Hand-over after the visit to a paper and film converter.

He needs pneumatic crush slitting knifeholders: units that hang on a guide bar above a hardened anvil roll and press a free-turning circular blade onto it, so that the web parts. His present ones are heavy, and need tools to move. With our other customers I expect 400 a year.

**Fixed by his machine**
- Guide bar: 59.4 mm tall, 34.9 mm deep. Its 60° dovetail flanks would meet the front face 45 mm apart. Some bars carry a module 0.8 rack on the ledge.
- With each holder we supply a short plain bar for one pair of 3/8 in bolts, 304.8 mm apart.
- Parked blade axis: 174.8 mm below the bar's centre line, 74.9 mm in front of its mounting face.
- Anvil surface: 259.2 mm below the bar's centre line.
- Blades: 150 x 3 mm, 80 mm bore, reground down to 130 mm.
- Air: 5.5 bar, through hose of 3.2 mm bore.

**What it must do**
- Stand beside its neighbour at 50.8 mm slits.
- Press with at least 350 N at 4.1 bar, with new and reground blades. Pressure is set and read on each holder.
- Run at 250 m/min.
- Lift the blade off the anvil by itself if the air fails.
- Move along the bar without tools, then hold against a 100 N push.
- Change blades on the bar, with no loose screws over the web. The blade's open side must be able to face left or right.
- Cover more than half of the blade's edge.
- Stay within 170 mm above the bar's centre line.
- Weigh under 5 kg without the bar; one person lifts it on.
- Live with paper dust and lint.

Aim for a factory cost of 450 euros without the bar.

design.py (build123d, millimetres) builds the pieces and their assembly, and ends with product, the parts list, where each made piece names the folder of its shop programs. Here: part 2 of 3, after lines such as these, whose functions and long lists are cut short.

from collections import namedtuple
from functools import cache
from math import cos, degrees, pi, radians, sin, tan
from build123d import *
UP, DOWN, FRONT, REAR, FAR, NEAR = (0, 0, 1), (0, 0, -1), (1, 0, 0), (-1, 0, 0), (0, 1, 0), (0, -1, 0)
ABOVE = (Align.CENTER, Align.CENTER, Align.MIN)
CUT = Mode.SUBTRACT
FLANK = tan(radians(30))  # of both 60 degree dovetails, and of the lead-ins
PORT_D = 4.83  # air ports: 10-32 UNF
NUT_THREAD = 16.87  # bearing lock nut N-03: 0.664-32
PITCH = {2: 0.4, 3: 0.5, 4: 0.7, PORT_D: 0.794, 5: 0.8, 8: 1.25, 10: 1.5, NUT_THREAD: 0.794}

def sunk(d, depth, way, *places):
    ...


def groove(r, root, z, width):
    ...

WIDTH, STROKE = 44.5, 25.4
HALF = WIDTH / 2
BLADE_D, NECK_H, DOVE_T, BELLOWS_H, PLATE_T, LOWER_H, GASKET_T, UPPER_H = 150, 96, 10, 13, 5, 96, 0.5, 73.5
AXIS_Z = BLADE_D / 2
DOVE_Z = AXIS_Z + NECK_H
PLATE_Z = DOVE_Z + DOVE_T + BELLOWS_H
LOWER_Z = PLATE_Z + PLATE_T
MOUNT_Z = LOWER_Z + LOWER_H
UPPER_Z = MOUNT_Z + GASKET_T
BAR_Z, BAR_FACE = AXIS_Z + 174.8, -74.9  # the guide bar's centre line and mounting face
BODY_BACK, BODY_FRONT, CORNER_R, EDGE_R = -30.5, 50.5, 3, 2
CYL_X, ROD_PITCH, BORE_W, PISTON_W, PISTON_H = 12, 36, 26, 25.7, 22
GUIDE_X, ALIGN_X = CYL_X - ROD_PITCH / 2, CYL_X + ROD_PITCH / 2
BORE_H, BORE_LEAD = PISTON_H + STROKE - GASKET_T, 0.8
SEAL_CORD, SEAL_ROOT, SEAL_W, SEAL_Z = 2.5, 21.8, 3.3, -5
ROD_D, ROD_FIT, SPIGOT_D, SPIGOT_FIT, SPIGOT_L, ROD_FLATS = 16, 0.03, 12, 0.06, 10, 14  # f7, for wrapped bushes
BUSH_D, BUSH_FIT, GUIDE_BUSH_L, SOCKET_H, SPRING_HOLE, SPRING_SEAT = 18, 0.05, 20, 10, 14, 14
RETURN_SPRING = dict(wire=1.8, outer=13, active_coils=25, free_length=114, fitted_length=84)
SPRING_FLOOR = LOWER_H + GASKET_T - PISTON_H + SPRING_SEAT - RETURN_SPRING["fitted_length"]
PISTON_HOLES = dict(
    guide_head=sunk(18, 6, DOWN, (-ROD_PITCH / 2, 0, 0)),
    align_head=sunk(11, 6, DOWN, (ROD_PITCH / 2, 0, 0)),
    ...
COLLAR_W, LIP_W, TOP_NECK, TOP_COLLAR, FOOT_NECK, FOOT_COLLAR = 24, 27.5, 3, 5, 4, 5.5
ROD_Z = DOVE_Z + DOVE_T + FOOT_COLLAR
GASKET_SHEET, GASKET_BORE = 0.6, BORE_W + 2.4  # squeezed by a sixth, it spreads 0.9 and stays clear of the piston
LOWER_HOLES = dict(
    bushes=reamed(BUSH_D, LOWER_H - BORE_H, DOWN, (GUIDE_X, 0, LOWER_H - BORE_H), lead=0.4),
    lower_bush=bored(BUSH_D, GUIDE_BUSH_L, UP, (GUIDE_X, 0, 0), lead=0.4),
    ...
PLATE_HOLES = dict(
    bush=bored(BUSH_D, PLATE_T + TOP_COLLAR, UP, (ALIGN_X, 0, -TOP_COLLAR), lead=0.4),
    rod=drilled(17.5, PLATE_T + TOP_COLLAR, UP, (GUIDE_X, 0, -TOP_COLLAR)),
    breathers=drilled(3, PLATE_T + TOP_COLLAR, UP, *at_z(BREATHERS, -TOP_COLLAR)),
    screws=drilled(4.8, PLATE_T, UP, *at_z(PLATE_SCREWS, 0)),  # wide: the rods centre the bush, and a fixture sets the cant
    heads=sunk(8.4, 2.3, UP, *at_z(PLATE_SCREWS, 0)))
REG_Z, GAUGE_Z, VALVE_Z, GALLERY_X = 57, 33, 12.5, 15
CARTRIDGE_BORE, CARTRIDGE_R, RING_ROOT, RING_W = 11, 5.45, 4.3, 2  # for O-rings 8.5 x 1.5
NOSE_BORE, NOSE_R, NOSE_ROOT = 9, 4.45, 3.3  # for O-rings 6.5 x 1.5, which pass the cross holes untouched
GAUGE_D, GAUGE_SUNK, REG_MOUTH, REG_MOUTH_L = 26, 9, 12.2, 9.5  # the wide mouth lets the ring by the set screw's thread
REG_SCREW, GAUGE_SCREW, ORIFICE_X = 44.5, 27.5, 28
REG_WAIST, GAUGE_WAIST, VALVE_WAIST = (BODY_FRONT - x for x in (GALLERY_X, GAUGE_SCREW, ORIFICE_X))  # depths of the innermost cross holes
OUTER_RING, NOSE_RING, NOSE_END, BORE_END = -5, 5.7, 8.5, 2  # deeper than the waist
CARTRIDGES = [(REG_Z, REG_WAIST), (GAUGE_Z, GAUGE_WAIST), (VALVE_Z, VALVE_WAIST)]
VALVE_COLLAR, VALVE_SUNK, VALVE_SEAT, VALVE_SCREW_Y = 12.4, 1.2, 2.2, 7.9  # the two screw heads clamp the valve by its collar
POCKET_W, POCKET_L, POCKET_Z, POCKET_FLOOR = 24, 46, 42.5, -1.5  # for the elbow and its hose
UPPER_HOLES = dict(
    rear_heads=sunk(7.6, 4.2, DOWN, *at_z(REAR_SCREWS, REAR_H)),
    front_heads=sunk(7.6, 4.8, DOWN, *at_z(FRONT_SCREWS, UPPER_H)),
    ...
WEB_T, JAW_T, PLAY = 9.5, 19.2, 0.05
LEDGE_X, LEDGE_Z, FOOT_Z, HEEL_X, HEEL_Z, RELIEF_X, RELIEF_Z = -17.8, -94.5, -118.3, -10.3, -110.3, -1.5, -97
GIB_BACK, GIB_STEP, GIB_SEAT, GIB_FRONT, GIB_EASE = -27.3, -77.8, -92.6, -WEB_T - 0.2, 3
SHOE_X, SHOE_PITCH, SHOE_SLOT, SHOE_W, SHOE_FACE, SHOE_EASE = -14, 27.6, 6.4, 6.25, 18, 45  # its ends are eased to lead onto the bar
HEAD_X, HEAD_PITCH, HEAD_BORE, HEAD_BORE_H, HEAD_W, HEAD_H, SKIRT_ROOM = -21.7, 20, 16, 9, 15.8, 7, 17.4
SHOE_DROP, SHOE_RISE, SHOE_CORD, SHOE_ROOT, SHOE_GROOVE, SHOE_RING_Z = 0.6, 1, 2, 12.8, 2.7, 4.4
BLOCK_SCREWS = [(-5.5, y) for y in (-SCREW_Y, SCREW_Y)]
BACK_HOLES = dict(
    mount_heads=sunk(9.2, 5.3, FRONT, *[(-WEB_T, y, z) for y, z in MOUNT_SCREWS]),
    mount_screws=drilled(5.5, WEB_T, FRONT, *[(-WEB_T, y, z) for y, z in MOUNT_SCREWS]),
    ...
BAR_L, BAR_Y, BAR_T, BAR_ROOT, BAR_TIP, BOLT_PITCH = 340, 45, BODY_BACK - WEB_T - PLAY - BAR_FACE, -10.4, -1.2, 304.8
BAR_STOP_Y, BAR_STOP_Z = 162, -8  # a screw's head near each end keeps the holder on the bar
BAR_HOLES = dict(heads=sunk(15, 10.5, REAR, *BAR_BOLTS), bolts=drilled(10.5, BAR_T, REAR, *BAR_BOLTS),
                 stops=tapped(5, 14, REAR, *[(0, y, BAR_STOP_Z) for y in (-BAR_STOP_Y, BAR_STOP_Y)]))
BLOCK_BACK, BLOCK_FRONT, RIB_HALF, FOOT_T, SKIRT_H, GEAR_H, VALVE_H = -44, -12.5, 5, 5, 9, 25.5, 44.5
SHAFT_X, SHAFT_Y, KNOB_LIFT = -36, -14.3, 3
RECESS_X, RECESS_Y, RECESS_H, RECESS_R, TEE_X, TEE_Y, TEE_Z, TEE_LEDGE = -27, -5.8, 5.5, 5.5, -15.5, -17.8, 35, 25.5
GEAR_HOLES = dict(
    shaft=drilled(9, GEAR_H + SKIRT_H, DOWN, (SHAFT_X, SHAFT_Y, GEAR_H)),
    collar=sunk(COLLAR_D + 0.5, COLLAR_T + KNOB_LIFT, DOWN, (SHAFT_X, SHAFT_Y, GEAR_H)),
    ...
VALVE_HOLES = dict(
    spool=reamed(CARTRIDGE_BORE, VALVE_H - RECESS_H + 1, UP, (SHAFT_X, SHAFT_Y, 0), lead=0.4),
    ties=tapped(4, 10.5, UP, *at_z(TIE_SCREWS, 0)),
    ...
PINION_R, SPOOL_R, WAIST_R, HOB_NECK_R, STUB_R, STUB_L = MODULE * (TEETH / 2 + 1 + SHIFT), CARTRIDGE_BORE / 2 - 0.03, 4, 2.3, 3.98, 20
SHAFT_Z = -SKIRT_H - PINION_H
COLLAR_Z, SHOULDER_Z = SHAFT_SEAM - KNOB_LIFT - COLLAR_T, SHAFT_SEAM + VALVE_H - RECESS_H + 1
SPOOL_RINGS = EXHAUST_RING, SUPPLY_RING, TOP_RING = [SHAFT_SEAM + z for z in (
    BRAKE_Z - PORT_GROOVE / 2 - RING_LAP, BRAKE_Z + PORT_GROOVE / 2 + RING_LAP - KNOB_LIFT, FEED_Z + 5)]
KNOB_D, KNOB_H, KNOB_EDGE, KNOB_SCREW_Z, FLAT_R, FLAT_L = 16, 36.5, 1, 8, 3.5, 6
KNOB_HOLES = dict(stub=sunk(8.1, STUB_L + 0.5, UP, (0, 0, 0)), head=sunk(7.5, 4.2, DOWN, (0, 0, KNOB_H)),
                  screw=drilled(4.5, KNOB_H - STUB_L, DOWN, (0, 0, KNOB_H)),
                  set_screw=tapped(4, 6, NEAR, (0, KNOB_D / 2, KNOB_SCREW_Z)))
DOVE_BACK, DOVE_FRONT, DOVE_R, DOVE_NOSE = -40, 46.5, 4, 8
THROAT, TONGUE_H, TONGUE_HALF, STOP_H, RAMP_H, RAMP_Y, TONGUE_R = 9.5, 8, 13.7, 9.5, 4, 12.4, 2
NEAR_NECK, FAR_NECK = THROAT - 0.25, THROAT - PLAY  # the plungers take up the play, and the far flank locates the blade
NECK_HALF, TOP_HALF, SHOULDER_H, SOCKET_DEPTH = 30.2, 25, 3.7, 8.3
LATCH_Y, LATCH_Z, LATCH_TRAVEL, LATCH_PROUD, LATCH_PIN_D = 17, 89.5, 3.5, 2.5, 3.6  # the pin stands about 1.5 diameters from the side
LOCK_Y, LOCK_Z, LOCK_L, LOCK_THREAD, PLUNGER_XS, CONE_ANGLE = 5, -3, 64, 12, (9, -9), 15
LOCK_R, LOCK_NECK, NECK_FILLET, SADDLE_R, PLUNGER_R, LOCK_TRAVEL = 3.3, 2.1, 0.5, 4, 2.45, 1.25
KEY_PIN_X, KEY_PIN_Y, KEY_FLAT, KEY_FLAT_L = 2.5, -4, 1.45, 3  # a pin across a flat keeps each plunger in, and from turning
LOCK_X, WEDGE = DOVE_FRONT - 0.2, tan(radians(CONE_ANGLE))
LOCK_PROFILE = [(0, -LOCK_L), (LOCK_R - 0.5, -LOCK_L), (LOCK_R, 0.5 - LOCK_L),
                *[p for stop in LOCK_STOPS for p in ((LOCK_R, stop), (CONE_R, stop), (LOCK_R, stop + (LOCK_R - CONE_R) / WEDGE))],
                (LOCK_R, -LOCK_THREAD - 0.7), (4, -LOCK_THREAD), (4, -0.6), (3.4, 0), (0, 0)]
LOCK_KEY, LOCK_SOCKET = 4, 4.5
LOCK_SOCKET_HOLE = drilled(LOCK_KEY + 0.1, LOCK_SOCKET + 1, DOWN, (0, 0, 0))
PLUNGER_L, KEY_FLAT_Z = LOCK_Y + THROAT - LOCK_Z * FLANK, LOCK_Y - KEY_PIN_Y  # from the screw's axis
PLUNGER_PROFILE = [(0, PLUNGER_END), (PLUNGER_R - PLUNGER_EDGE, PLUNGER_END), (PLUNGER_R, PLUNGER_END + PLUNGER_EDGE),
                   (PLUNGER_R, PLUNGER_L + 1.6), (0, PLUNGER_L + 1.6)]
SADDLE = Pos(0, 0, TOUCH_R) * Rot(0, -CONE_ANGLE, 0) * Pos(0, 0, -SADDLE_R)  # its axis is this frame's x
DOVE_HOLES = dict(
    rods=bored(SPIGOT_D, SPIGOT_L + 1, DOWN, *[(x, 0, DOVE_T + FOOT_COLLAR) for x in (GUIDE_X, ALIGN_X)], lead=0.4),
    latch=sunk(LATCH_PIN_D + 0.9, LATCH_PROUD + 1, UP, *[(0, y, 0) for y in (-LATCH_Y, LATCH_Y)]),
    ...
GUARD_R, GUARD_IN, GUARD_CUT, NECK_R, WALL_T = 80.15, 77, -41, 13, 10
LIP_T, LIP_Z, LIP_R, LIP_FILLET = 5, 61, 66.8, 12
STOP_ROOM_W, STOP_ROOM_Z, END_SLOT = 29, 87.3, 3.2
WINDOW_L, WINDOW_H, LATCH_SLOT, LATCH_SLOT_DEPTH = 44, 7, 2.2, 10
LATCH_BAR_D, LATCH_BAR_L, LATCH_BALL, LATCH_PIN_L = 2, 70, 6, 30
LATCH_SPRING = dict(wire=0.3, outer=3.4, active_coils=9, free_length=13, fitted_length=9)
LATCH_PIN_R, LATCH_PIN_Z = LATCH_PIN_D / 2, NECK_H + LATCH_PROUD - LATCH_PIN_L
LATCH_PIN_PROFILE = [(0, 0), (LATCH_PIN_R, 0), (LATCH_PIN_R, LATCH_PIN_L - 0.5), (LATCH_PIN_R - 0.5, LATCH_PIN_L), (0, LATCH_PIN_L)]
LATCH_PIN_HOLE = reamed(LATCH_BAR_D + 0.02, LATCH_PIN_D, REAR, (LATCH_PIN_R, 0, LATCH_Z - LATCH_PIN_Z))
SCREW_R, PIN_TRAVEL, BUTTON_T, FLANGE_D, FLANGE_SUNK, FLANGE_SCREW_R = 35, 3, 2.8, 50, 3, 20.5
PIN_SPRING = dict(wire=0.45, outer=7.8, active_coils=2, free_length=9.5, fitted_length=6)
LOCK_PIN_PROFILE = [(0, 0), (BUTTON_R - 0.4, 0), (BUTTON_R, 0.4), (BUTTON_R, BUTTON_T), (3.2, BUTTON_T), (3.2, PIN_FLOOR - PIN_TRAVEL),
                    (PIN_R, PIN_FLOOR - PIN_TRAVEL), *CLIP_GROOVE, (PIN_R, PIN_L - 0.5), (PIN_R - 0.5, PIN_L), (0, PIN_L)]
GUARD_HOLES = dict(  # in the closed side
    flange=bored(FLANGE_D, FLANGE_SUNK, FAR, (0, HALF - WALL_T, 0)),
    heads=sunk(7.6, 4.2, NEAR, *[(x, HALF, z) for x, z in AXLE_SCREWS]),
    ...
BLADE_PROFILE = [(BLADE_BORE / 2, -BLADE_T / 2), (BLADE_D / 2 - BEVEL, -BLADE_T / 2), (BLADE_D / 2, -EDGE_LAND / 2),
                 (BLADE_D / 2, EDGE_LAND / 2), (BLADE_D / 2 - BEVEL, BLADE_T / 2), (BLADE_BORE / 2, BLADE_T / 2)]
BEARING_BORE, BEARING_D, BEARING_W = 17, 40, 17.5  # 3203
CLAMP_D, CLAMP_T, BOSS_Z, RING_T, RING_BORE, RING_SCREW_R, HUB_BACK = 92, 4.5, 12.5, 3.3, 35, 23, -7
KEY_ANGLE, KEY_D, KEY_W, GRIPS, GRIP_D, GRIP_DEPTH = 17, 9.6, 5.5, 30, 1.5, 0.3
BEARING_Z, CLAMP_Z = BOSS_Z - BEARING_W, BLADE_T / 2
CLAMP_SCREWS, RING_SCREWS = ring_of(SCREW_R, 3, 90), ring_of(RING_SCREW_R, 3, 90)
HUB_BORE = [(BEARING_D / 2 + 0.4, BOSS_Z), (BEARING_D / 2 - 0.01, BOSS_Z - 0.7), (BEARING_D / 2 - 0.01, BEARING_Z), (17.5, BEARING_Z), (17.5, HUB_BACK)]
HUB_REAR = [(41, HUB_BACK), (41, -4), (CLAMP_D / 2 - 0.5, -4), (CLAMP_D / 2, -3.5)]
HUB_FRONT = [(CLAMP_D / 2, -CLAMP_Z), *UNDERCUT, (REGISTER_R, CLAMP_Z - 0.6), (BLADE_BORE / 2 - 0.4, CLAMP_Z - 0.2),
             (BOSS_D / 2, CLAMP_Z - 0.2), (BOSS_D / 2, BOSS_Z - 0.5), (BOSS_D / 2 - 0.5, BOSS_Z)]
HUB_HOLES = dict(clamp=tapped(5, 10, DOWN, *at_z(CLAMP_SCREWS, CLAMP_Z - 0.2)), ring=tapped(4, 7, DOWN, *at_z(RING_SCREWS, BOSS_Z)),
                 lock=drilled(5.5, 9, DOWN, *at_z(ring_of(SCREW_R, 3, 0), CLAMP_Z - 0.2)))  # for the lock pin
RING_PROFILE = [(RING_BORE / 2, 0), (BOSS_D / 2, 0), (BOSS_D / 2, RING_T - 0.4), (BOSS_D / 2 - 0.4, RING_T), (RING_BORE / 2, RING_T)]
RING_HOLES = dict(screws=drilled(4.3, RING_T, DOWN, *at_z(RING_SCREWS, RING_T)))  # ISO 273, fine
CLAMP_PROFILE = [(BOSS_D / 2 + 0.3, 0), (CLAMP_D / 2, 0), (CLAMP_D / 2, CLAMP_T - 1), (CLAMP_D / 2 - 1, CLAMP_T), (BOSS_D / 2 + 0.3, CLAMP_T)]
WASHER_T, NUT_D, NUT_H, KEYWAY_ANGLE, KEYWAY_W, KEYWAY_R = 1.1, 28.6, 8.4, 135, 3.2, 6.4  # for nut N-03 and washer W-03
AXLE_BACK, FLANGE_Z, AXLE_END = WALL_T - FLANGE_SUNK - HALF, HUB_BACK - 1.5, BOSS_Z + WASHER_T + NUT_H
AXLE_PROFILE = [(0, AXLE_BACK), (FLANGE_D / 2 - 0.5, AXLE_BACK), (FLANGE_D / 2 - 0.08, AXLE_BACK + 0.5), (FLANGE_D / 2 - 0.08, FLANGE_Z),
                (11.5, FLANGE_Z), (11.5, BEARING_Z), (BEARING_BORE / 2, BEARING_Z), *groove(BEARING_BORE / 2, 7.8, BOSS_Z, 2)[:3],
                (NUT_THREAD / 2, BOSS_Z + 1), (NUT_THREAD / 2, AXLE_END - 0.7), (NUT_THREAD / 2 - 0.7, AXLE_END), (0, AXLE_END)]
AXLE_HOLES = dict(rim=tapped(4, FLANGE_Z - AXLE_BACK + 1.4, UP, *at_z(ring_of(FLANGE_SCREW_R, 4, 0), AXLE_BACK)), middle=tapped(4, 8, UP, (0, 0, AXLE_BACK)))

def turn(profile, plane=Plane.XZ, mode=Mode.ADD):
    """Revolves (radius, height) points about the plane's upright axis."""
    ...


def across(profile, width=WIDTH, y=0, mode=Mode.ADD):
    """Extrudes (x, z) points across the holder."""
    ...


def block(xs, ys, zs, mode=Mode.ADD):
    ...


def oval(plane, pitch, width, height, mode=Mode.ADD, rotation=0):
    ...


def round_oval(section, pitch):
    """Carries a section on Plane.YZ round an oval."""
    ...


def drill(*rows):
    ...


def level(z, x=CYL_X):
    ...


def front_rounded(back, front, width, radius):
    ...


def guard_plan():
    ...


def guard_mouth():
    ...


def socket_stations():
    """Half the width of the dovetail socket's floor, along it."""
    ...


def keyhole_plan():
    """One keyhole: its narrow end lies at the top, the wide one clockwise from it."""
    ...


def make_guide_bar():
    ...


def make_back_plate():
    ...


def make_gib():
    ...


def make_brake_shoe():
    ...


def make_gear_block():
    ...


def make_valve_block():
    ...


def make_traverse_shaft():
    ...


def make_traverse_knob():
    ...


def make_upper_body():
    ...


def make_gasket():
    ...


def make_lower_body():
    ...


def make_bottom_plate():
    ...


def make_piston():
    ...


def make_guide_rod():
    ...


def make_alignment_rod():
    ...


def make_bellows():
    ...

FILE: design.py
def make_dovetail():
    with BuildPart() as dovetail:
        extrude(front_rounded(DOVE_BACK, DOVE_FRONT, WIDTH, DOVE_R), DOVE_T)
        fillet([e for e in dovetail.edges().group_by(Axis.Z)[-1] if e.center().X > DOVE_BACK + 1], EDGE_R)
        across([(DOVE_BACK, DOVE_T - DOVE_NOSE), (DOVE_BACK + DOVE_NOSE, DOVE_T), (DOVE_BACK, DOVE_T)], mode=CUT)
        oval(level(DOVE_T), ROD_PITCH, COLLAR_W, FOOT_NECK)
        oval(level(DOVE_T + FOOT_NECK), ROD_PITCH, LIP_W, FOOT_COLLAR - FOOT_NECK)
        extrude(front_rounded(DOVE_BACK, DOVE_FRONT, 2 * TONGUE_HALF, TONGUE_R), -STOP_H)
        with BuildSketch(Plane.YZ.offset(DOVE_BACK)):
            Polygon((FAR_NECK, 0), (FAR_NECK + STOP_H * FLANK, -STOP_H), (HALF, 0), align=None)
            Polygon((-HALF, 0), (-NEAR_NECK - STOP_H * FLANK, -STOP_H), (-NEAR_NECK, 0), align=None)
        extrude(amount=DOVE_FRONT - DOVE_BACK, mode=CUT)
        block((-TOP_HALF, DOVE_FRONT), (-HALF, HALF), (-STOP_H, -TONGUE_H), CUT)  # what is left at the rear stops the cartridge
        for side in (-1, 1):  # the ramps press the latch pin down
            across([(TOP_HALF, 0), (DOVE_FRONT, 0), (DOVE_FRONT, RAMP_H)], HALF - RAMP_Y, side * (HALF + RAMP_Y) / 2, CUT)
        drill(*DOVE_HOLES.values())
    return dovetail.part


def make_lock_screw():
    with BuildPart() as screw:
        turn(LOCK_PROFILE)
        fillet(screw.edges().filter_by(GeomType.CIRCLE).group_by(SortBy.RADIUS)[0], NECK_FILLET)
        drill(LOCK_SOCKET_HOLE)
        hex_socket(LOCK_KEY, 0, LOCK_SOCKET)
    return screw.part


def make_lock_plunger():
    with BuildPart() as plunger:
        turn(PLUNGER_PROFILE)
        split(bisect_by=Plane((0, 0, PLUNGER_L), z_dir=(0, -FLANK, -1)))
        with Locations(SADDLE):
            Cylinder(SADDLE_R, 4 * SADDLE_R, rotation=(0, 90, 0), mode=CUT)
        block((KEY_FLAT, PLUNGER_R), (-PLUNGER_R, PLUNGER_R), (KEY_FLAT_Z - KEY_FLAT_L / 2, KEY_FLAT_Z + KEY_FLAT_L / 2), CUT)
    return plunger.part


def make_guard():
    floor = NECK_H - SOCKET_DEPTH
    with BuildPart() as guard:
        extrude(guard_plan(), HALF, both=True)
        extrude(guard_mouth(), HALF, mode=CUT)
        drill(sunk(2 * GUARD_IN, WIDTH - LIP_T - WALL_T, FAR, (0, LIP_T - HALF, 0)))
        for x, half in socket_stations():
            with BuildSketch(Plane.YZ.offset(x)):
                with Locations((0, floor)):
                    Trapezoid(2 * half, SOCKET_DEPTH, 60, align=(Align.CENTER, Align.MIN))
        loft(ruled=True, mode=CUT)
        for side in (-1, 1):
            block((side * TOP_HALF, side * NECK_HALF), (-HALF, HALF), (NECK_H - SHOULDER_H, NECK_H), CUT)
            oval(Plane((side * NECK_HALF, 0, STOP_ROOM_Z), FAR, (side, 0, 0)), STOP_ROOM_W - END_SLOT, END_SLOT, TOP_HALF - NECK_HALF, CUT)
            oval(Plane((side * NECK_HALF, LATCH_Y, LATCH_Z - LATCH_TRAVEL / 2), UP, (side, 0, 0)), LATCH_TRAVEL + LATCH_BAR_D - LATCH_SLOT, LATCH_SLOT,
                 -LATCH_SLOT_DEPTH, CUT)
        oval(Plane((0, HALF, LATCH_Z - LATCH_TRAVEL / 2), FRONT, NEAR), WINDOW_L - WINDOW_H, WINDOW_H, HALF - LATCH_Y + LATCH_SLOT / 2, CUT)
        drill(*GUARD_HOLES.values())
    return guard.part


def turned(profile, *rows):
    with BuildPart() as piece:
        turn(profile)
        drill(*rows)
    return piece.part


def make_latch_pin():
    return turned(LATCH_PIN_PROFILE, LATCH_PIN_HOLE)


def make_latch_bar():
    with BuildPart() as bar:
        Cylinder(LATCH_BAR_D / 2, LATCH_BAR_L)
    return bar.part


def make_lock_pin():
    return turned(LOCK_PIN_PROFILE)

def make_axle():
    with BuildPart() as axle:
        turn(AXLE_PROFILE)
        oval(Plane((KEYWAY_R, 0, AXLE_END), UP, FRONT), 2 * (AXLE_END - BOSS_Z), KEYWAY_W, BEARING_BORE, CUT)
        drill(*AXLE_HOLES.values())
    return axle.part


def make_hub():
    return turned(HUB_BORE + HUB_REAR + HUB_FRONT, *HUB_HOLES.values())


def make_retaining_ring():
    return turned(RING_PROFILE, *RING_HOLES.values())


def make_blade():
    return turned(BLADE_PROFILE)


def make_blade_clamp():
    with BuildPart() as clamp:
        turn(CLAMP_PROFILE)
        extrude([keyhole_plan().face().rotate(Axis.Z, k * 120) for k in range(3)], CLAMP_T, dir=UP, mode=CUT)
        with PolarLocations((CLAMP_D + GRIP_D) / 2 - GRIP_DEPTH, GRIPS, 90):
            Cylinder(GRIP_D / 2, CLAMP_T, align=ABOVE, mode=CUT)
    return clamp.part


def tube(outer, inner, length):
    return turned([(inner / 2, 0), (outer / 2, 0), (outer / 2, length), (inner / 2, length)])


def coil(spring):  # the room that the coil fills as fitted
    return tube(spring["outer"], spring["outer"] - 2 * spring["wire"], spring["fitted_length"])


def make_return_spring():
    return coil(RETURN_SPRING)


def make_latch_spring():
    return coil(LATCH_SPRING)


def make_lock_pin_spring():
    return coil(PIN_SPRING)


# Bought parts: their outsides and ports only
KEYS = {3: 2.5, 4: 3, 5: 4}
CAP_HEADS, BUTTON_HEADS = {4: 7, 5: 8.5}, {3: (5.7, 2), 4: (7.6, 2.5), 5: (9.5, 3), 10: (17.5, 6)}
TEE_AXIS, BARB_D, BARB_TIP, BARB_RIDGE, TEE_BORE, STUD_BORE, HOSE_D, HOSE_ON, DIAL_D = 11.3, 3.3, 11, 8.5, 2.2, 2.6, 4.8, 6, 19


def hex_socket(key, z, depth):
    with BuildSketch(Plane.XY.offset(z)) as socket:
        RegularPolygon(key / 2, 6, major_radius=False)
    extrude(socket.sketch, -depth, mode=CUT)


def shank(d, length):
    tip = min(0.12 * d, 0.6)
    return [(0, -length), (d / 2 - tip, -length), (d / 2, tip - length), (d / 2, 0)]


@cache
def cap_screw(d, length):
    r = CAP_HEADS[d] / 2
    with BuildPart() as screw:
        turn([*shank(d, length), (r, 0), (r, 0.9 * d), (r - 0.09 * d, d), (0, d)])
        hex_socket(KEYS[d], d, 0.55 * d)
    return screw.part


@cache
def button_screw(d, length):
    (head, key), height = BUTTON_HEADS[d], 0.55 * d
    with BuildPart() as screw:
        with BuildSketch(Plane.XZ):
            with BuildLine():
                Polyline((0.2 * head, height), (0, height), *shank(d, length), (head / 2, 0), (head / 2, 0.15 * height))
                RadiusArc((head / 2, 0.15 * height), (0.2 * head, height), -0.55 * head)
            make_face()
        revolve(axis=Axis.Z)
        hex_socket(key, height, 0.6 * height)
    return screw.part


@cache
def set_screw(d, length, bore=0):
    with BuildPart() as screw:
        turn([*shank(d, length), (0, 0)])
        hex_socket(d / 2, 0, 0.39 * min(length, 6))
        if bore:
            Hole(bore / 2)
    return screw.part


@cache
def o_ring(bore, cord):
    with BuildPart() as ring:
        Torus((bore + cord) / 2, cord / 2)
    return ring.part


def oval_ring(pitch, inner, cord):
    with BuildPart() as ring:
        with BuildSketch(Plane.YZ, mode=Mode.PRIVATE) as section:
            with Locations(((inner + cord) / 2, 0)):
                Circle(cord / 2)
        round_oval(section.sketch, pitch)
    return ring.part


@cache
def ball(d, *rows):
    with BuildPart() as piece:
        Sphere(d / 2)
        drill(*rows)
    return piece.part


@cache
def bush(length):
    r = (BUSH_D + BUSH_FIT) / 2
    return turned([(ROD_D / 2, 0), (r - 0.2, 0), (r, 0.6), (r, length - 0.6), (r - 0.2, length), (ROD_D / 2, length)])


@cache
def dowel(d, length):
    return turned([(0, 0), (0.4 * d, 0), (d / 2, 0.1 * d), (d / 2, length - 0.1 * d), (0.4 * d, length), (0, length)])


def make_e_clip():
    with BuildPart() as clip:
        add(tube(9, 4, 0.7))
        across([(-4.5, 0), (-1, 0), (-1, 0.7), (-4.5, 0.7)], 3.4, mode=CUT)
    return clip.part


def air_fitting(*sides):
    """An elbow with one barb, or a tee with two."""
    barb = [(0, 0), (BARB_D / 2, 0), (BARB_D / 2, BARB_RIDGE - 0.5), (2.1, BARB_RIDGE - 0.5), (BARB_D / 2, BARB_RIDGE + 1), (BARB_D / 2, BARB_TIP), (0, BARB_TIP)]
    with BuildPart() as fitting:
        turn([*shank(PORT_D, 4), (3.75, 0), (3.75, 1.3), (0, 1.3)])  # with its sealing washer
        for z, angle in ((1.3, 30), (8, 0)):
            with BuildSketch(Plane.XY.offset(z)):
                RegularPolygon(4, 6, major_radius=False, rotation=angle)
            extrude(amount=6.7)
        for side in sides:
            turn([(r, side * z) for r, z in barb], Plane.XY.offset(TEE_AXIS))
        drill(sunk(STUD_BORE, TEE_AXIS + 5.5, UP, (0, 0, -4)), sunk(TEE_BORE, len(sides) * BARB_TIP, FAR, (0, -BARB_TIP, TEE_AXIS)))
        block((-0.5, 0.5), (-2.5, 2.5), (13.7, 15), CUT)  # a screwdriver turns the stud, and the barbs stay where they point
    return fitting.part


def make_link_hose(start, end):
    """From the tee's lower barb to the elbow, past the rib of the valve block, bent no tighter than R12."""
    with BuildPart() as hose:
        with BuildLine():
            Bezier(start, start + (0, 0, -6.5), start + (-3.5, 0, -9.5), end + (-26, -6, -23), end + (0, 0, -20), end)
        with BuildSketch(Plane(start)):
            Circle(HOSE_D / 2)
            Circle(BARB_D / 2, mode=CUT)  # the 3.2 bore as the barbs stretch it
        sweep()
        with Locations(start, end):
            add(tube(HOSE_D, BARB_D, HOSE_ON))
    return Pos(-start) * hose.part


def cartridge(waist):
    """The inner end of a regulator, gauge or valve, from its nose outward."""
    end = -waist - NOSE_END
    return [(0, end), (NOSE_R - 0.3, end), (NOSE_R, end + 0.5), *groove(NOSE_R, NOSE_ROOT, -waist - NOSE_RING, RING_W),
            *groove(NOSE_R, WAIST_R, -waist, 5)[:3], (CARTRIDGE_R, 2.5 - waist)]


def ported(waist, *outer):
    """A cartridge that takes air in at its nose and gives it out at its waist."""
    return turned([*cartridge(waist), *groove(CARTRIDGE_R, RING_ROOT, -waist - OUTER_RING, RING_W), *outer],
                  sunk(3, NOSE_END + 1.5, UP, (0, 0, -waist - NOSE_END)), sunk(2.5, 10, FAR, (0, -5, -waist)))


def make_regulator():
    return ported(REG_WAIST, *groove(CARTRIDGE_R, 5, REG_SCREW - BODY_FRONT, 4.4), (CARTRIDGE_R, 0), (6.5, 0), (6.5, 1), (2, 1), (2, -3), (0, -3))


def make_regulator_knob():
    return turned([(0, -3), (1.97, -3), (1.97, 1.3), (4.9, 1.3), (5.5, 1.9), (5.5, 7.2), (4.9, 7.8), (0, 7.8)])


def make_gauge():
    with BuildPart() as gauge:
        turn([*cartridge(GAUGE_WAIST), (CARTRIDGE_R, -GAUGE_SUNK), (GAUGE_D / 2, -GAUGE_SUNK), (GAUGE_D / 2, 3.3), (0, 3.3)])
        fillet(gauge.edges().group_by(Axis.Z)[-1], 3)
        drill(sunk(DIAL_D, 1, DOWN, (0, 0, 3.3)), sunk(2, 5, UP, (0, 0, -GAUGE_WAIST - NOSE_END)))
    return gauge.part


def make_gauge_window():
    return turned([(0, 2.3), (DIAL_D / 2, 2.3), (DIAL_D / 2, 3.3), (0, 3.3)])


def make_toggle_valve():
    with BuildPart() as valve:
        add(ported(VALVE_WAIST, (CARTRIDGE_R, -VALVE_SEAT), (VALVE_COLLAR / 2, -VALVE_SEAT), (VALVE_COLLAR / 2, -VALVE_SUNK), (0, -VALVE_SUNK)))
        drill(sunk(5.5, 8.5, FRONT, (-4.25, 0, 0)))
    return valve.part


def make_toggle_lever():
    with BuildPart() as lever:
        with BuildSketch(Plane.YZ):
            Circle(2.7)
            Polygon((-2.6, 0.7), (2.4, 1.2), (0.8, 4.5), (4.4, 14.3), (3.5, 14.7), (-0.9, 4.8), align=None)
        extrude(amount=5, both=True)
        across([(-4.2, -3), (4.2, -3), (4.2, 1.5), (5, 4.5), (3.6, 15), (-3.6, 15), (-5, 4.5), (-4.2, 1.5)], mode=Mode.INTERSECT)
    return lever.part


def make_tab_washer():
    with BuildPart() as washer:
        add(tube(23.8, 17.3, WASHER_T))
        block((KEYWAY_R + 0.1, 9), (-1.5, 1.5), (0, WASHER_T))
        tabs = [[(11, 0), (12.2, 0), (16.8, 1.5), (16.5, 2.5), (12, WASHER_T), (11, WASHER_T)]] * 10
        for k, tab in enumerate([[(11, 0), (13.2, 0), (13.2, 6), (12.1, 6), (12.1, WASHER_T), (11, WASHER_T)], *tabs]):
            with BuildSketch(Plane.XZ.rotated((0, 0, k * 360 / 11))):
                Polygon(*tab, align=None)
            extrude(amount=1.5, both=True)
    return washer.part


def make_lock_nut():
    with BuildPart() as nut:
        turn([(NUT_THREAD / 2, 0), (11.8, 0), (NUT_D / 2, 1.4), (NUT_D / 2, NUT_H), (NUT_THREAD / 2, NUT_H)])
        with PolarLocations(NUT_D / 2, 4):
            Box(4.8, 3.2, NUT_H, align=ABOVE, mode=CUT)
    return nut.part


def seats(row, down=0):
    """The place of a screw in each hole of a row, so far down from the mouth."""
    return [Plane(Vector(at) + Vector(row.way) * down, z_dir=-Vector(row.way)).location for at in row.places]


def heads(row):
    return seats(row, row.depth)


def panel(z):
    return Plane((BODY_FRONT, 0, UPPER_Z + z), FAR, FRONT).location


if __name__ == "__main__":
    guard, dove, plate, lower, upper = (Pos(0, 0, z) for z in (AXIS_Z, DOVE_Z, PLATE_Z, LOWER_Z, UPPER_Z))
    wheel, piston, mount = guard * Plane.XZ.location, Pos(CYL_X, 0, UPPER_Z), Pos(BODY_BACK, 0, MOUNT_Z)
    valve, shaft = mount * Pos(0, 0, GEAR_H), mount * Pos(SHAFT_X, SHAFT_Y, SHAFT_Z)
    knob, head, latch = shaft * Pos(0, 0, SHOULDER_Z), mount * Pos(HEAD_X, 0, 0), guard * Pos(0, LATCH_Y, 0)
    lock_tee = valve * Plane((TEE_X, TEE_Y, TEE_Z), FAR, FRONT).location
    elbow = upper * Plane((POCKET_FLOOR, 0, REG_Z), NEAR, REAR).location  # swivelled down from the slot, so that its hose stays inside
    barbs = [(fitting * Pos(0, -BARB_TIP, TEE_AXIS)).position for fitting in (lock_tee, elbow)]
    plungers = [dove * Pos(x, LOCK_Y, LOCK_Z) * Plane.XZ.location for x in PLUNGER_XS]
    lock_pin, nut = wheel * Pos(SCREW_R, 0, -HALF), wheel * Pos(0, 0, BOSS_Z) * Rot(0, 0, KEYWAY_ANGLE)
    latch_ball = ball(LATCH_BALL, sunk(LATCH_BAR_D, 4.5, DOWN, (0, 0, LATCH_BALL / 2)))
    assembly = Compound(children=[
        Pos(BAR_FACE + BAR_T, BAR_Y, BAR_Z) * make_guide_bar(),  # Guide bar-1
        *[Pos(BAR_FACE + BAR_T, BAR_Y, BAR_Z) * p * cap_screw(5, 12) for p in seats(BAR_HOLES["stops"])],  # Stop screw
        mount * make_back_plate(),  # Back plate-1
        *[mount * p * cap_screw(5, 12) for p in heads(BACK_HOLES["mount_heads"])],  # Mount screw
        mount * make_gib(),  # Gib-1
        *[mount * p * cap_screw(5, 20) for p in seats(BACK_HOLES["gib_screws"])],  # Gib screw
        mount * seats(BACK_HOLES["set_screw"], GIB_SEAT - FOOT_Z - 25)[0] * set_screw(5, 25),  # Gib set screw-1
        mount * make_brake_shoe(),  # Brake shoe-1
        head * Pos(0, 0, SHOE_RING_Z) * Rot(0, 0, 90) * oval_ring(HEAD_PITCH, SHOE_ROOT - 0.4, SHOE_CORD),  # Shoe O-ring-1
        mount * make_gear_block(),  # Gear block-1
        *[mount * Pos(x, y, FOOT_T) * cap_screw(5, 12) for x, y in BLOCK_SCREWS],  # Mount screw
        *[mount * p * cap_screw(4, 30) for p in heads(GEAR_HOLES["tie_heads"])],  # Tie screw
        mount * seats(GEAR_HOLES["seal"], 0.4)[0] * o_ring(3.2, 1),  # Small O-ring-1
        valve * make_valve_block(),  # Valve block-1
        *[valve * p * ball(2) for row in ("spool_ports", "cross", "riser") for p in seats(VALVE_HOLES[row], 1.1)],  # Ball plug
        valve * seats(VALVE_HOLES["feed"], 0.3)[0] * set_screw(5, 4),  # Sealed plug-1
        shaft * make_traverse_shaft(),  # Traverse shaft-1
        *[shaft * Pos(0, 0, z) * o_ring(8.5, 1.5) for z in SPOOL_RINGS],  # O-ring
        knob * make_traverse_knob(),  # Traverse knob-1
        knob * heads(KNOB_HOLES["head"])[0] * cap_screw(4, 20),  # Knob screw-1
        knob * seats(KNOB_HOLES["set_screw"], KNOB_D / 2 - FLAT_R - 4)[0] * set_screw(4, 4),  # Knob set screw-1
        lock_tee * air_fitting(-1, 1),  # Air tee-1
        elbow * air_fitting(-1),  # Air elbow-1
        Pos(barbs[0]) * Compound(make_link_hose(*barbs).solids()),  # Link hose-1
        upper * make_upper_body(),  # Upper body-1
        *[upper * p * cap_screw(4, 80) for row in ("rear_heads", "front_heads") for p in heads(UPPER_HOLES[row])],  # Body screw
        *[upper * p * set_screw(5, 4) for row in ("gallery_above", "gallery_below") for p in seats(UPPER_HOLES[row], 0.3)],  # Sealed plug
        upper * seats(UPPER_HOLES["orifice"], 0.3)[0] * set_screw(5, 5, 1),  # Orifice-1
        panel(REG_Z) * make_regulator(),  # Regulator-1
        panel(REG_Z) * make_regulator_knob(),  # Regulator knob-1
        panel(GAUGE_Z) * make_gauge(),  # Gauge-1
        panel(GAUGE_Z) * make_gauge_window(),  # Gauge window-1
        panel(VALVE_Z) * make_toggle_valve(),  # Toggle valve-1
        panel(VALVE_Z) * make_toggle_lever(),  # Toggle lever-1
        *[panel(z) * Pos(0, 0, -waist - OUTER_RING) * o_ring(8.5, 1.5) for z, waist in CARTRIDGES[::2]],  # O-ring
        *[panel(z) * Pos(0, 0, -waist - NOSE_RING) * o_ring(6.5, 1.5) for z, waist in CARTRIDGES],  # Nose O-ring
        upper * seats(UPPER_HOLES["set_screws"], HALF - 5 - 8)[0] * set_screw(5, 8),  # Regulator set screw-1
        upper * seats(UPPER_HOLES["set_screws"], HALF - WAIST_R - 16)[1] * set_screw(5, 16),  # Gauge set screw-1
        *[upper * p * button_screw(3, 6) for p in seats(UPPER_HOLES["valve_screws"], VALVE_SUNK - VALVE_SEAT)],  # Valve screw
        Pos(0, 0, MOUNT_Z + (GASKET_T - GASKET_SHEET) / 2) * make_gasket(),  # Gasket-1
        lower * make_lower_body(),  # Lower body-1

        *[lower * p * dowel(3, 8) for row in ("dowels", "mount_dowels") for p in heads(LOWER_HOLES[row])],  # Dowel

        *[lower * Pos(GUIDE_X, 0, z) * bush(GUIDE_BUSH_L) for z in (0.5, LOWER_H - BORE_H - GUIDE_BUSH_L - 0.5)],  # Guide bush
        plate * make_bottom_plate(),  # Bottom plate-1
        plate * Pos(ALIGN_X, 0, -TOP_COLLAR) * bush(PLATE_T + TOP_COLLAR),  # Alignment bush-1
        *[plate * p * button_screw(4, 12) for p in heads(PLATE_HOLES["heads"])],  # Plate screw
        piston * make_piston(),  # Piston-1
        piston * Pos(0, 0, SEAL_Z) * oval_ring(ROD_PITCH, SEAL_ROOT - 0.4, SEAL_CORD),  # Piston O-ring-1
        piston * heads(PISTON_HOLES["guide_head"])[0] * button_screw(10, 20),  # Guide rod screw-1
        piston * heads(PISTON_HOLES["align_head"])[0] * button_screw(5, 20),  # Alignment rod screw-1
        piston * seats(PISTON_HOLES["guide_seal"], 0.58)[0] * o_ring(10.5, 1.5),  # Guide screw O-ring-1
        piston * seats(PISTON_HOLES["align_seal"], 0.4)[0] * o_ring(5.5, 1),  # Alignment screw O-ring-1
        lower * Pos(CYL_X, 0, SPRING_FLOOR) * make_return_spring(),  # Return spring-1
        Pos(GUIDE_X, 0, ROD_Z) * make_guide_rod(),  # Guide rod-1
        Pos(ALIGN_X, 0, ROD_Z) * make_alignment_rod(),  # Alignment rod-1
        dove * Pos(CYL_X, 0, DOVE_T) * make_bellows(),  # Bellows-1
        dove * make_dovetail(),  # Dovetail-1
        dove * Plane((LOCK_X, LOCK_Y, LOCK_Z), FAR, FRONT).location * make_lock_screw(),  # Lock screw-1
        *[p * make_lock_plunger() for p in plungers],  # Lock plunger
        *[dove * p * dowel(2, 8) for p in heads(DOVE_HOLES["keys"])],  # Key pin
        guard * make_guard(),  # Guard-1
        latch * Pos(0, 0, LATCH_PIN_Z) * make_latch_pin(),  # Latch pin-1
        latch * Pos(0, 0, LATCH_PIN_Z - LATCH_SPRING["fitted_length"]) * make_latch_spring(),  # Latch spring-1
        latch * Pos(0, 0, LATCH_Z) * Rot(0, 90, 0) * make_latch_bar(),  # Latch bar-1
        *[latch * Pos(s * (LATCH_BAR_L / 2 - 0.75), 0, LATCH_Z) * Rot(0, -90 * s, 0) * latch_ball for s in (-1, 1)],  # Latch ball
        lock_pin * make_lock_pin(),  # Lock pin-1
        lock_pin * Pos(0, 0, BUTTON_T) * make_lock_pin_spring(),  # Lock pin spring-1
        lock_pin * Pos(0, 0, WALL_T) * make_e_clip(),  # E-clip-1
        wheel * Rot(0, 0, KEYWAY_ANGLE) * make_axle(),  # Axle-1
        *[guard * p * cap_screw(4, 8) for p in heads(GUARD_HOLES["heads"])],  # Short screw
        wheel * Pos(0, 0, BEARING_Z) * tube(25, BEARING_BORE, BEARING_W),  # Bearing inner ring-1
        wheel * Pos(0, 0, BEARING_Z) * tube(BEARING_D, 25.1, BEARING_W),  # Bearing outer ring-1
        nut * make_tab_washer(),  # Tab washer-1
        nut * Pos(0, 0, WASHER_T) * make_lock_nut(),  # Lock nut-1
        wheel * make_hub(),  # Hub-1
        wheel * Pos(0, 0, BOSS_Z) * make_retaining_ring(),  # Retaining ring-1
        *[wheel * Pos(0, 0, BOSS_Z) * p * cap_screw(4, 8) for p in seats(RING_HOLES["screws"])],  # Short screw
        wheel * make_blade(),  # Blade-1
        wheel * Pos(0, 0, CLAMP_Z) * make_blade_clamp(),  # Blade clamp-1
        *[wheel * Pos(x, y, CLAMP_Z + CLAMP_T) * cap_screw(5, 12) for x, y in CLAMP_SCREWS],  # Clamp screw
    ])

    def made(material, finish, **more):
        return dict(material=material, finish=finish, **more)

    def bought(name, material, finish, **more):
        return dict(bought=name, material=material, finish=finish, **more)

    def thread(male, d, start, end):
        return dict(male=male, d=d, pitch=PITCH[d], **{"from": start, "to": end})

    def copies(name, *numbers):
        return [f"{name}-{n}" for n in numbers]

    def put(way, travel, *names, **more):
        return {"put": list(names), "from": way, "travel": travel, **more}

    def first(*names):
        return {"put": list(names)}

    def point(place, *at):
        return tuple((place * Pos(*at)).position)

    def spring(name, sizes, place, below, above):
        return {"copy": name, "from": [below, point(place, 0, 0, 0)], "to": [above, point(place, 0, 0, sizes["fitted_length"])]}

    ALU, ANODISED, STEEL, NBR = "aluminium 6061-T6", "anodised aluminium", "steel C45", "rubber NBR"
    REGULATOR, VALVE = "miniature cartridge pressure regulator, 0 to 4.1 bar, relieving", "miniature cartridge toggle valve 3/2, detented, 7 bar"
    GAUGE, BEARING = "miniature plug-in pressure gauge 26, 0 to 4.1 bar", "double-row angular contact ball bearing 3203-2RS, 17 x 40 x 17.5"
    TOGGLE, SWING, RELEASE = 40, 25, round(LOCK_TRAVEL * WEDGE, 2)
    TRAVERSE = BAR_STOP_Y - CAP_HEADS[5] / 2 - HALF  # each way from the bar's middle
    MADE = {
        "Guide bar": made(ALU, ANODISED), "Back plate": made(ALU, ANODISED), "Gib": made(ALU, ANODISED),
        "Brake shoe": made("brass C360", "brass"), "Gear block": made(ALU, ANODISED), "Valve block": made(ALU, ANODISED),
        "Traverse shaft": made("stainless steel 303", "stainless steel"), "Traverse knob": made(ALU, ANODISED),
        "Upper body": made(ALU, ANODISED), "Gasket": made(NBR, "black rubber"), "Lower body": made(ALU, ANODISED),
        "Bottom plate": made(ALU, ANODISED), "Piston": made(ALU, "aluminium"), "Return spring": made("spring steel", "steel"),
        "Guide rod": made(STEEL, "steel"), "Alignment rod": made(STEEL, "steel"), "Bellows": made(NBR, "black rubber"),
        "Dovetail": made("aluminium 7075-T6", ANODISED, threads=[thread(False, 8, (DOVE_FRONT, LOCK_Y, LOCK_Z), (DOVE_FRONT - LOCK_THREAD - 4, LOCK_Y, LOCK_Z))]),
        "Lock screw": made("alloy steel 42CrMo4", "blackened steel", threads=[thread(True, 8, (0, 0, 0), (0, 0, -LOCK_THREAD))]),
        "Lock plunger": made("alloy steel 42CrMo4", "blackened steel"), "Guard": made(ALU, ANODISED),
        "Latch pin": made("stainless steel 303", "stainless steel"), "Latch bar": made("stainless steel 304", "stainless steel"),
        "Latch spring": made("spring steel", "steel"), "Lock pin": made("stainless steel 303", "stainless steel"),
        "Lock pin spring": made("spring steel", "steel"), "Axle": made(STEEL, "nickel"), "Hub": made(STEEL, "nickel"),
        "Retaining ring": made(STEEL, "nickel"), "Blade": made("tool steel O1", "steel"), "Blade clamp": made(STEEL, "nickel")}
    STANDARD = {
        "Stop screw": "ISO4762 M5x12", "Mount screw": "ISO4762 M5x12", "Gib screw": "ISO4762 M5x20", "Gib set screw": "ISO4026 M5x25", "Tie screw": "ISO4762 M4x30",
        "Small O-ring": "ORING 3.2x1", "Ball plug": "BALL 2", "Sealed plug": "ISO4026 M5x4", "O-ring": "ORING 8.5x1.5",
        "Knob screw": "ISO4762 M4x20", "Knob set screw": "ISO4026 M4x4", "Body screw": "ISO4762 M4x80",
        "Regulator set screw": "ISO4026 M5x8", "Gauge set screw": "ISO4026 M5x16", "Valve screw": "ISO7380 M3x6", "Dowel": "ISO2338 3x8",
        "Plate screw": "ISO7380 M4x12", "Guide rod screw": "ISO7380 M10x20", "Alignment rod screw": "ISO7380 M5x20",
        "Guide screw O-ring": "ORING 10.5x1.5", "Alignment screw O-ring": "ORING 5.5x1", "E-clip": "DIN6799 4",
        "Nose O-ring": "ORING 6.5x1.5", "Key pin": "ISO2338 2x8", "Short screw": "ISO4762 M4x8", "Clamp screw": "ISO4762 M5x12"}
    THREAD_LOCK = {
        "Guide bar-1": copies("Stop screw", 1, 2), "Guide rod-1": ["Guide rod screw-1"], "Alignment rod-1": ["Alignment rod screw-1"], "Axle-1": copies("Short screw", 1, 2, 3, 4, 5),
        "Hub-1": copies("Short screw", 6, 7, 8), "Latch bar-1": copies("Latch ball", 1, 2), "Lower body-1": copies("Plate screw", 1, 2, 3, 4),
        "Traverse shaft-1": ["Knob screw-1"], "Traverse knob-1": ["Knob set screw-1"], "Back plate-1": ["Gib set screw-1"],
        "Upper body-1": ["Regulator set screw-1", "Gauge set screw-1", *copies("Valve screw", 1, 2)]}
    product = {
        "name": "Pneumatic crush slitting knifeholder",
        "yearly": 400,
        "pieces": {
            **{name: dict(folder=name.lower().replace(" ", "_"), **piece) for name, piece in MADE.items()},
            **{name: dict(bought=size) for name, size in STANDARD.items()},
            "Shoe O-ring": bought("O-ring 25 x 2, NBR 70", NBR, "black rubber"),
            "Piston O-ring": bought("O-ring 44 x 2.5, NBR 70", NBR, "black rubber"),
            "Air tee": bought("adjustable barbed tee, 10-32 UNF, with sealing washer", "brass", "nickel", grams=6, threads=[thread(True, PORT_D, (0, 0, 0), (0, 0, -4))]),
            "Air elbow": bought("adjustable barbed elbow, 10-32 UNF, with sealing washer", "brass", "nickel", grams=6, threads=[thread(True, PORT_D, (0, 0, 0), (0, 0, -4))]),
            "Link hose": bought("polyurethane air hose 4.8 x 3.2", "TPU", "clear", flexible=True, tube=HOSE_D),
            "Orifice": bought("set screw orifice M5 x 5, bore 1", "brass", "brass", threads=[thread(True, 5, (0, 0, 0), (0, 0, -5))]),
            "Regulator": bought(REGULATOR, "brass", "nickel", grams=25),
            "Regulator knob": bought(REGULATOR, "brass", "nickel", grams=5),
            "Gauge": bought(GAUGE, "brass", "nickel", grams=25),
            "Gauge window": bought(GAUGE, "PC", "white plastic"),
            "Toggle valve": bought(VALVE, "brass", "nickel", grams=18),
            "Toggle lever": bought(VALVE, "acetal (POM)", "black plastic", grams=1),
            "Guide bush": bought("wrapped composite bush 16 x 18 x 20", "mild steel strip with sintered bronze and PTFE lining", "tin-plated steel", grams=8),
            "Alignment bush": bought("wrapped composite bush 16 x 18 x 10", "mild steel strip with sintered bronze and PTFE lining", "tin-plated steel", grams=4),
            "Latch ball": bought("tapped ball 6, M2", "stainless steel 304", "stainless steel", threads=[thread(False, LATCH_BAR_D, (0, 0, 2.8), (0, 0, -1.5))]),
            "Bearing inner ring": bought(BEARING, "bearing steel 100Cr6", "steel", grams=30),
            "Bearing outer ring": bought(BEARING, "bearing steel 100Cr6", "steel", grams=65),
            "Tab washer": bought("bearing tab washer W-03", "steel DC01", "steel"),
            "Lock nut": bought("slotted bearing lock nut N-03, 0.664-32", STEEL, "steel", threads=[thread(False, NUT_THREAD, (0, 0, 0), (0, 0, NUT_H))])},
        "bodies": {
            "bar": ["Guide bar-1", *copies("Stop screw", 1, 2)],
            "holder": ["Back plate-1", *copies("Mount screw", *range(1, 7)), "Gib-1", *copies("Gib screw", 1, 2), "Gib set screw-1",
                       "Gear block-1", *copies("Tie screw", 1, 2), "Small O-ring-1", "Valve block-1", *copies("Ball plug", 1, 2, 3, 4),
                       *copies("Sealed plug", 1, 2, 3), "Air tee-1", "Air elbow-1", "Link hose-1", "Upper body-1", *copies("Nose O-ring", 1, 2, 3),
                       *copies("Body screw", 1, 2, 3, 4), "Orifice-1", "Regulator-1", "Gauge-1", "Gauge window-1", "Toggle valve-1", *copies("O-ring", 4, 5),
                       "Regulator set screw-1", "Gauge set screw-1", *copies("Valve screw", 1, 2), "Gasket-1", "Lower body-1", *copies("Dowel", 1, 2, 3, 4),
                       *copies("Guide bush", 1, 2), "Bottom plate-1", "Alignment bush-1", *copies("Plate screw", 1, 2, 3, 4), "Return spring-1"],
            "shoe": ["Brake shoe-1", "Shoe O-ring-1"],
            "spool": ["Traverse shaft-1", *copies("O-ring", 1, 2, 3), "Traverse knob-1", "Knob screw-1", "Knob set screw-1"],
            "regulator knob": ["Regulator knob-1"],
            "toggle lever": ["Toggle lever-1"],
            "ram": ["Piston-1", "Piston O-ring-1", "Guide rod screw-1", "Alignment rod screw-1", "Guide screw O-ring-1", "Alignment screw O-ring-1",
                    "Guide rod-1", "Alignment rod-1", "Dovetail-1", *copies("Key pin", 1, 2), "Bellows-1"],
            **{f"plunger {k}": [f"Lock plunger-{k}"] for k in (1, 2)},
            "lock screw": ["Lock screw-1"],
            "cartridge": ["Guard-1", "Latch spring-1", "Lock pin spring-1", "Axle-1", *copies("Short screw", 1, 2, 3, 4, 5), "Bearing inner ring-1",
                          "Tab washer-1", "Lock nut-1"],
            "latch": ["Latch pin-1", "Latch bar-1", *copies("Latch ball", 1, 2)],
            "lock pin": ["Lock pin-1", "E-clip-1"],
            "wheel": ["Hub-1", "Bearing outer ring-1", "Retaining ring-1", *copies("Short screw", 6, 7, 8), "Blade-1", "Blade clamp-1", *copies("Clamp screw", 1, 2, 3)]},
        "joins": [
            *[[name, "Valve block-1", "press"] for name in copies("Ball plug", 1, 2, 3, 4)],
            *[[name, "Lower body-1", "press"] for name in copies("Dowel", 1, 2, 3, 4) + copies("Guide bush", 1, 2)],
            *[[name, "Dovetail-1", "press"] for name in ("Guide rod-1", "Alignment rod-1", *copies("Key pin", 1, 2))],
            *[["Link hose-1", name, "press"] for name in ("Air tee-1", "Air elbow-1")],  # pushed over barbs
            ["Sealed plug-1", "Valve block-1", "glue"], *[[name, "Upper body-1", "glue"] for name in (*copies("Sealed plug", 2, 3), "Orifice-1")],  # thread sealant
            *[[name, nut, "glue"] for nut, names in THREAD_LOCK.items() for name in names],  # thread lock that a key undoes
            ["Latch bar-1", "Latch pin-1", "glue"],  # retaining compound
            ["Gauge window-1", "Gauge-1", "crimp"], ["Alignment bush-1", "Bottom plate-1", "press"], ["Bearing outer ring-1", "Hub-1", "press"],
            ["Bellows-1", "Dovetail-1", "snap"],  # its upper bead snaps onto the bottom plate in the same way
            ["E-clip-1", "Lock pin-1", "snap"]],
        "joints": [
            # Pushed by hand, and held by the shoe while air presses it; the stop screws keep it on the bar.
            dict(name="traverse", type="slide", on="bar", moves="holder", at=(BODY_BACK - WEB_T, 0, BAR_Z), axis=FAR, range=[BAR_Y - TRAVERSE, BAR_Y + TRAVERSE],
                 after={"knob.slide": KNOB_LIFT}),
            # Vented, the shoe lies on the bar by its weight alone.
            dict(name="brake", type="slide", on="holder", moves="shoe", at=point(mount, SHOE_X, 0, 0), axis=UP, range=[0, SHOE_RISE], holds_by="load"),
            dict(name="knob", type="turn-slide", on="holder", moves="spool", at=point(knob, 0, 0, 0), axis=UP, range=[0, KNOB_LIFT], holds_by=["O-ring-3", "Valve block-1"]),
            # The knob has several turns between stops inside the regulator
            dict(name="pressure", type="hinge", on="holder", moves="regulator knob", at=point(panel(REG_Z), 0, 0, 0), axis=REAR, holds_by=["Regulator knob-1", "Regulator-1"]),
            dict(name="toggle", type="hinge", on="holder", moves="toggle lever", at=point(panel(VALVE_Z), 0, 0, 0), axis=FAR, range=[0, TOGGLE],
                 holds_by=["Toggle lever-1", "Toggle valve-1"]),
            dict(name="stroke", type="slide", on="holder", moves="ram", at=(GUIDE_X, 0, LOWER_Z), axis=DOWN, range=[0, STROKE]),
            # One turn from tight to its stop; with no cartridge on, the screw goes in over a turn further
            dict(name="lock", type="screw", on="ram", moves="lock screw", at=point(dove, LOCK_X, LOCK_Y, LOCK_Z), axis=FRONT, pitch=PITCH[8], range=[0, 360 * LOCK_TRAVEL / PITCH[8]]),
            *[dict(name=f"clamp {k}", type="slide", on="ram", moves=f"plunger {k}", at=point(plungers[k - 1], 0, 0, 0), axis=FAR, range=[0, RELEASE],
                   after={"lock": 360}, holds_by=[f"Lock plunger-{k}", "Lock screw-1"]) for k in (1, 2)],
            dict(name="change", type="slide", on="ram", moves="cartridge", at=(0, 0, DOVE_Z), axis=FRONT, range=[0, 80], comes_out=True,
                 after={"lock": 360, "clamp 1": RELEASE, "clamp 2": RELEASE, "latch": LATCH_TRAVEL}, holds_by=["Latch pin-1", "Dovetail-1"]),
            dict(name="latch", type="slide", on="cartridge", moves="latch", at=point(latch, 0, 0, LATCH_Z), axis=DOWN, range=[0, LATCH_TRAVEL]),
            # It goes right in at the hub's three holes only.
            dict(name="hub lock", type="slide", on="cartridge", moves="lock pin", at=point(lock_pin, 0, 0, 0), axis=NEAR, range=[0, PIN_TRAVEL]),
            dict(name="blade", type="hinge", on="cartridge", moves="wheel", at=(0, 0, AXIS_Z), axis=FAR)],
        "stops": [
            *[dict(joint="traverse", at=BAR_Y + side * TRAVERSE, between=["Back plate-1", stop]) for side, stop in zip((-1, 1), copies("Stop screw", 1, 2))],
            dict(joint="stroke", at=0, between=["Piston-1", "Upper body-1"]), dict(joint="stroke", at=STROKE, between=["Piston-1", "Lower body-1"]),
            dict(joint="brake", at=0, between=["Brake shoe-1", "Guide bar-1"]), dict(joint="brake", at=SHOE_RISE, between=["Brake shoe-1", "Gear block-1"]),
            dict(joint="knob.slide", at=0, between=["Traverse shaft-1", "Gear block-1"]), dict(joint="knob.slide", at=KNOB_LIFT, between=["Traverse shaft-1", "Valve block-1"]),
            *[dict(joint=f"clamp {k}", at=at, between=[f"Lock plunger-{k}", other]) for k in (1, 2) for at, other in ((0, "Guard-1"), (RELEASE, "Lock screw-1"))],
            dict(joint="lock", at=360, between=["Lock screw-1", "Lock plunger-1"]), dict(joint="change", at=0, between=["Guard-1", "Dovetail-1"]),
            dict(joint="latch", at=0, between=["Latch bar-1", "Guard-1"]), dict(joint="latch", at=LATCH_TRAVEL, between=["Latch bar-1", "Guard-1"]),
            dict(joint="hub lock", at=0, between=["E-clip-1", "Guard-1"]), dict(joint="hub lock", at=PIN_TRAVEL, between=["Lock pin-1", "Guard-1"])],
        "springs": [
            spring("Return spring-1", RETURN_SPRING, lower * Pos(CYL_X, 0, SPRING_FLOOR), "holder", "ram"),
            spring("Latch spring-1", LATCH_SPRING, latch * Pos(0, 0, LATCH_PIN_Z - LATCH_SPRING["fitted_length"]), "cartridge", "latch"),
            spring("Lock pin spring-1", PIN_SPRING, lock_pin * Pos(0, 0, BUTTON_T), "lock pin", "cartridge"),
            spring("Bellows-1", dict(fitted_length=BELLOWS_H), dove * Pos(CYL_X, 0, DOVE_T), "ram", "holder")],  # a dust boot that stretches with the stroke
        "order": [
            first("Guard-1"), put(NEAR, 50, "Axle-1"), put(FAR, 20, *copies("Short screw", 1, 2, 3, 4, 5)),
            put(FAR, 20, "Lock pin spring-1"), put(FAR, 20, "Lock pin-1"), {"put": ["E-clip-1"], "path": [(8, 0, 0), (0, -45, 0)]},
            put(UP, 55, "Latch spring-1"), put(UP, 45, "Latch pin-1"), put(FRONT, 80, "Latch bar-1"), put(REAR, 10, "Latch ball-1"), put(FRONT, 10, "Latch ball-2"),
            {"group": "hub", "steps": [
                first("Hub-1"), put(NEAR, 25, "Bearing outer ring-1", "Bearing inner ring-1"), put(NEAR, 10, "Retaining ring-1"),
                put(NEAR, 15, *copies("Short screw", 6, 7, 8)), put(NEAR, 15, *copies("Clamp screw", 1, 2, 3))]},  # tight only once the clamp is on
            put(NEAR, 40, "@hub"), put(NEAR, 15, "Tab washer-1"), put(NEAR, 15, "Lock nut-1"),
            put((0, -sin(radians(SWING)), -cos(radians(SWING))), 140, "Blade-1", turn=dict(at=(0, 0, AXIS_Z + BLADE_D / 2), axis=REAR, angle=SWING)),
            put(NEAR, 30, "Blade clamp-1", turn=dict(at=(0, 0, AXIS_Z), axis=NEAR, angle=KEY_ANGLE)),

            {"group": "holder", "steps": [
                first("Lower body-1"), put(UP, 10, *copies("Dowel", 1, 2)), put(REAR, 10, *copies("Dowel", 3, 4)), put(DOWN, 25, "Guide bush-1"), put(UP, 75, "Guide bush-2"),
                put(REAR, 20, "Back plate-1"), put(REAR, 30, *copies("Mount screw", 1, 2, 3, 4)),
                {"group": "shoe", "steps": [first("Brake shoe-1"), put(UP, 10, "Shoe O-ring-1")]}, put(UP, 40, "@shoe"),
                {"group": "top block", "steps": [
                    first("Valve block-1"), put(FRONT, 20, *copies("Ball plug", 1, 2)), put(NEAR, 10, "Ball plug-3"), put(UP, 10, "Ball plug-4"), put(DOWN, 10, "Sealed plug-1"),
                    {"group": "spool", "steps": [first("Traverse shaft-1"), put(UP, 60, *copies("O-ring", 1, 2, 3))]}, put(DOWN, 70, "@spool"),
                    {"group": "gear block", "steps": [first("Gear block-1"), put(UP, 10, "Small O-ring-1")]}, put(DOWN, 50, "@gear block"),
                    put(DOWN, 45, *copies("Tie screw", 1, 2)), put(UP, 25, "Traverse knob-1"), put(UP, 30, "Knob screw-1"), put(FAR, 40, "Knob set screw-1")]},

                put(UP, 40, "@top block"), put(UP, 80, *copies("Mount screw", 5, 6)), put(FRONT, 20, "Air tee-1"),
                put(REAR, 30, "Gib-1"), put(FRONT, 25, *copies("Gib screw", 1, 2)), put(DOWN, 30, "Gib set screw-1"),

                {"group": "plate", "steps": [first("Bottom plate-1"), put(DOWN, 15, "Alignment bush-1")]},
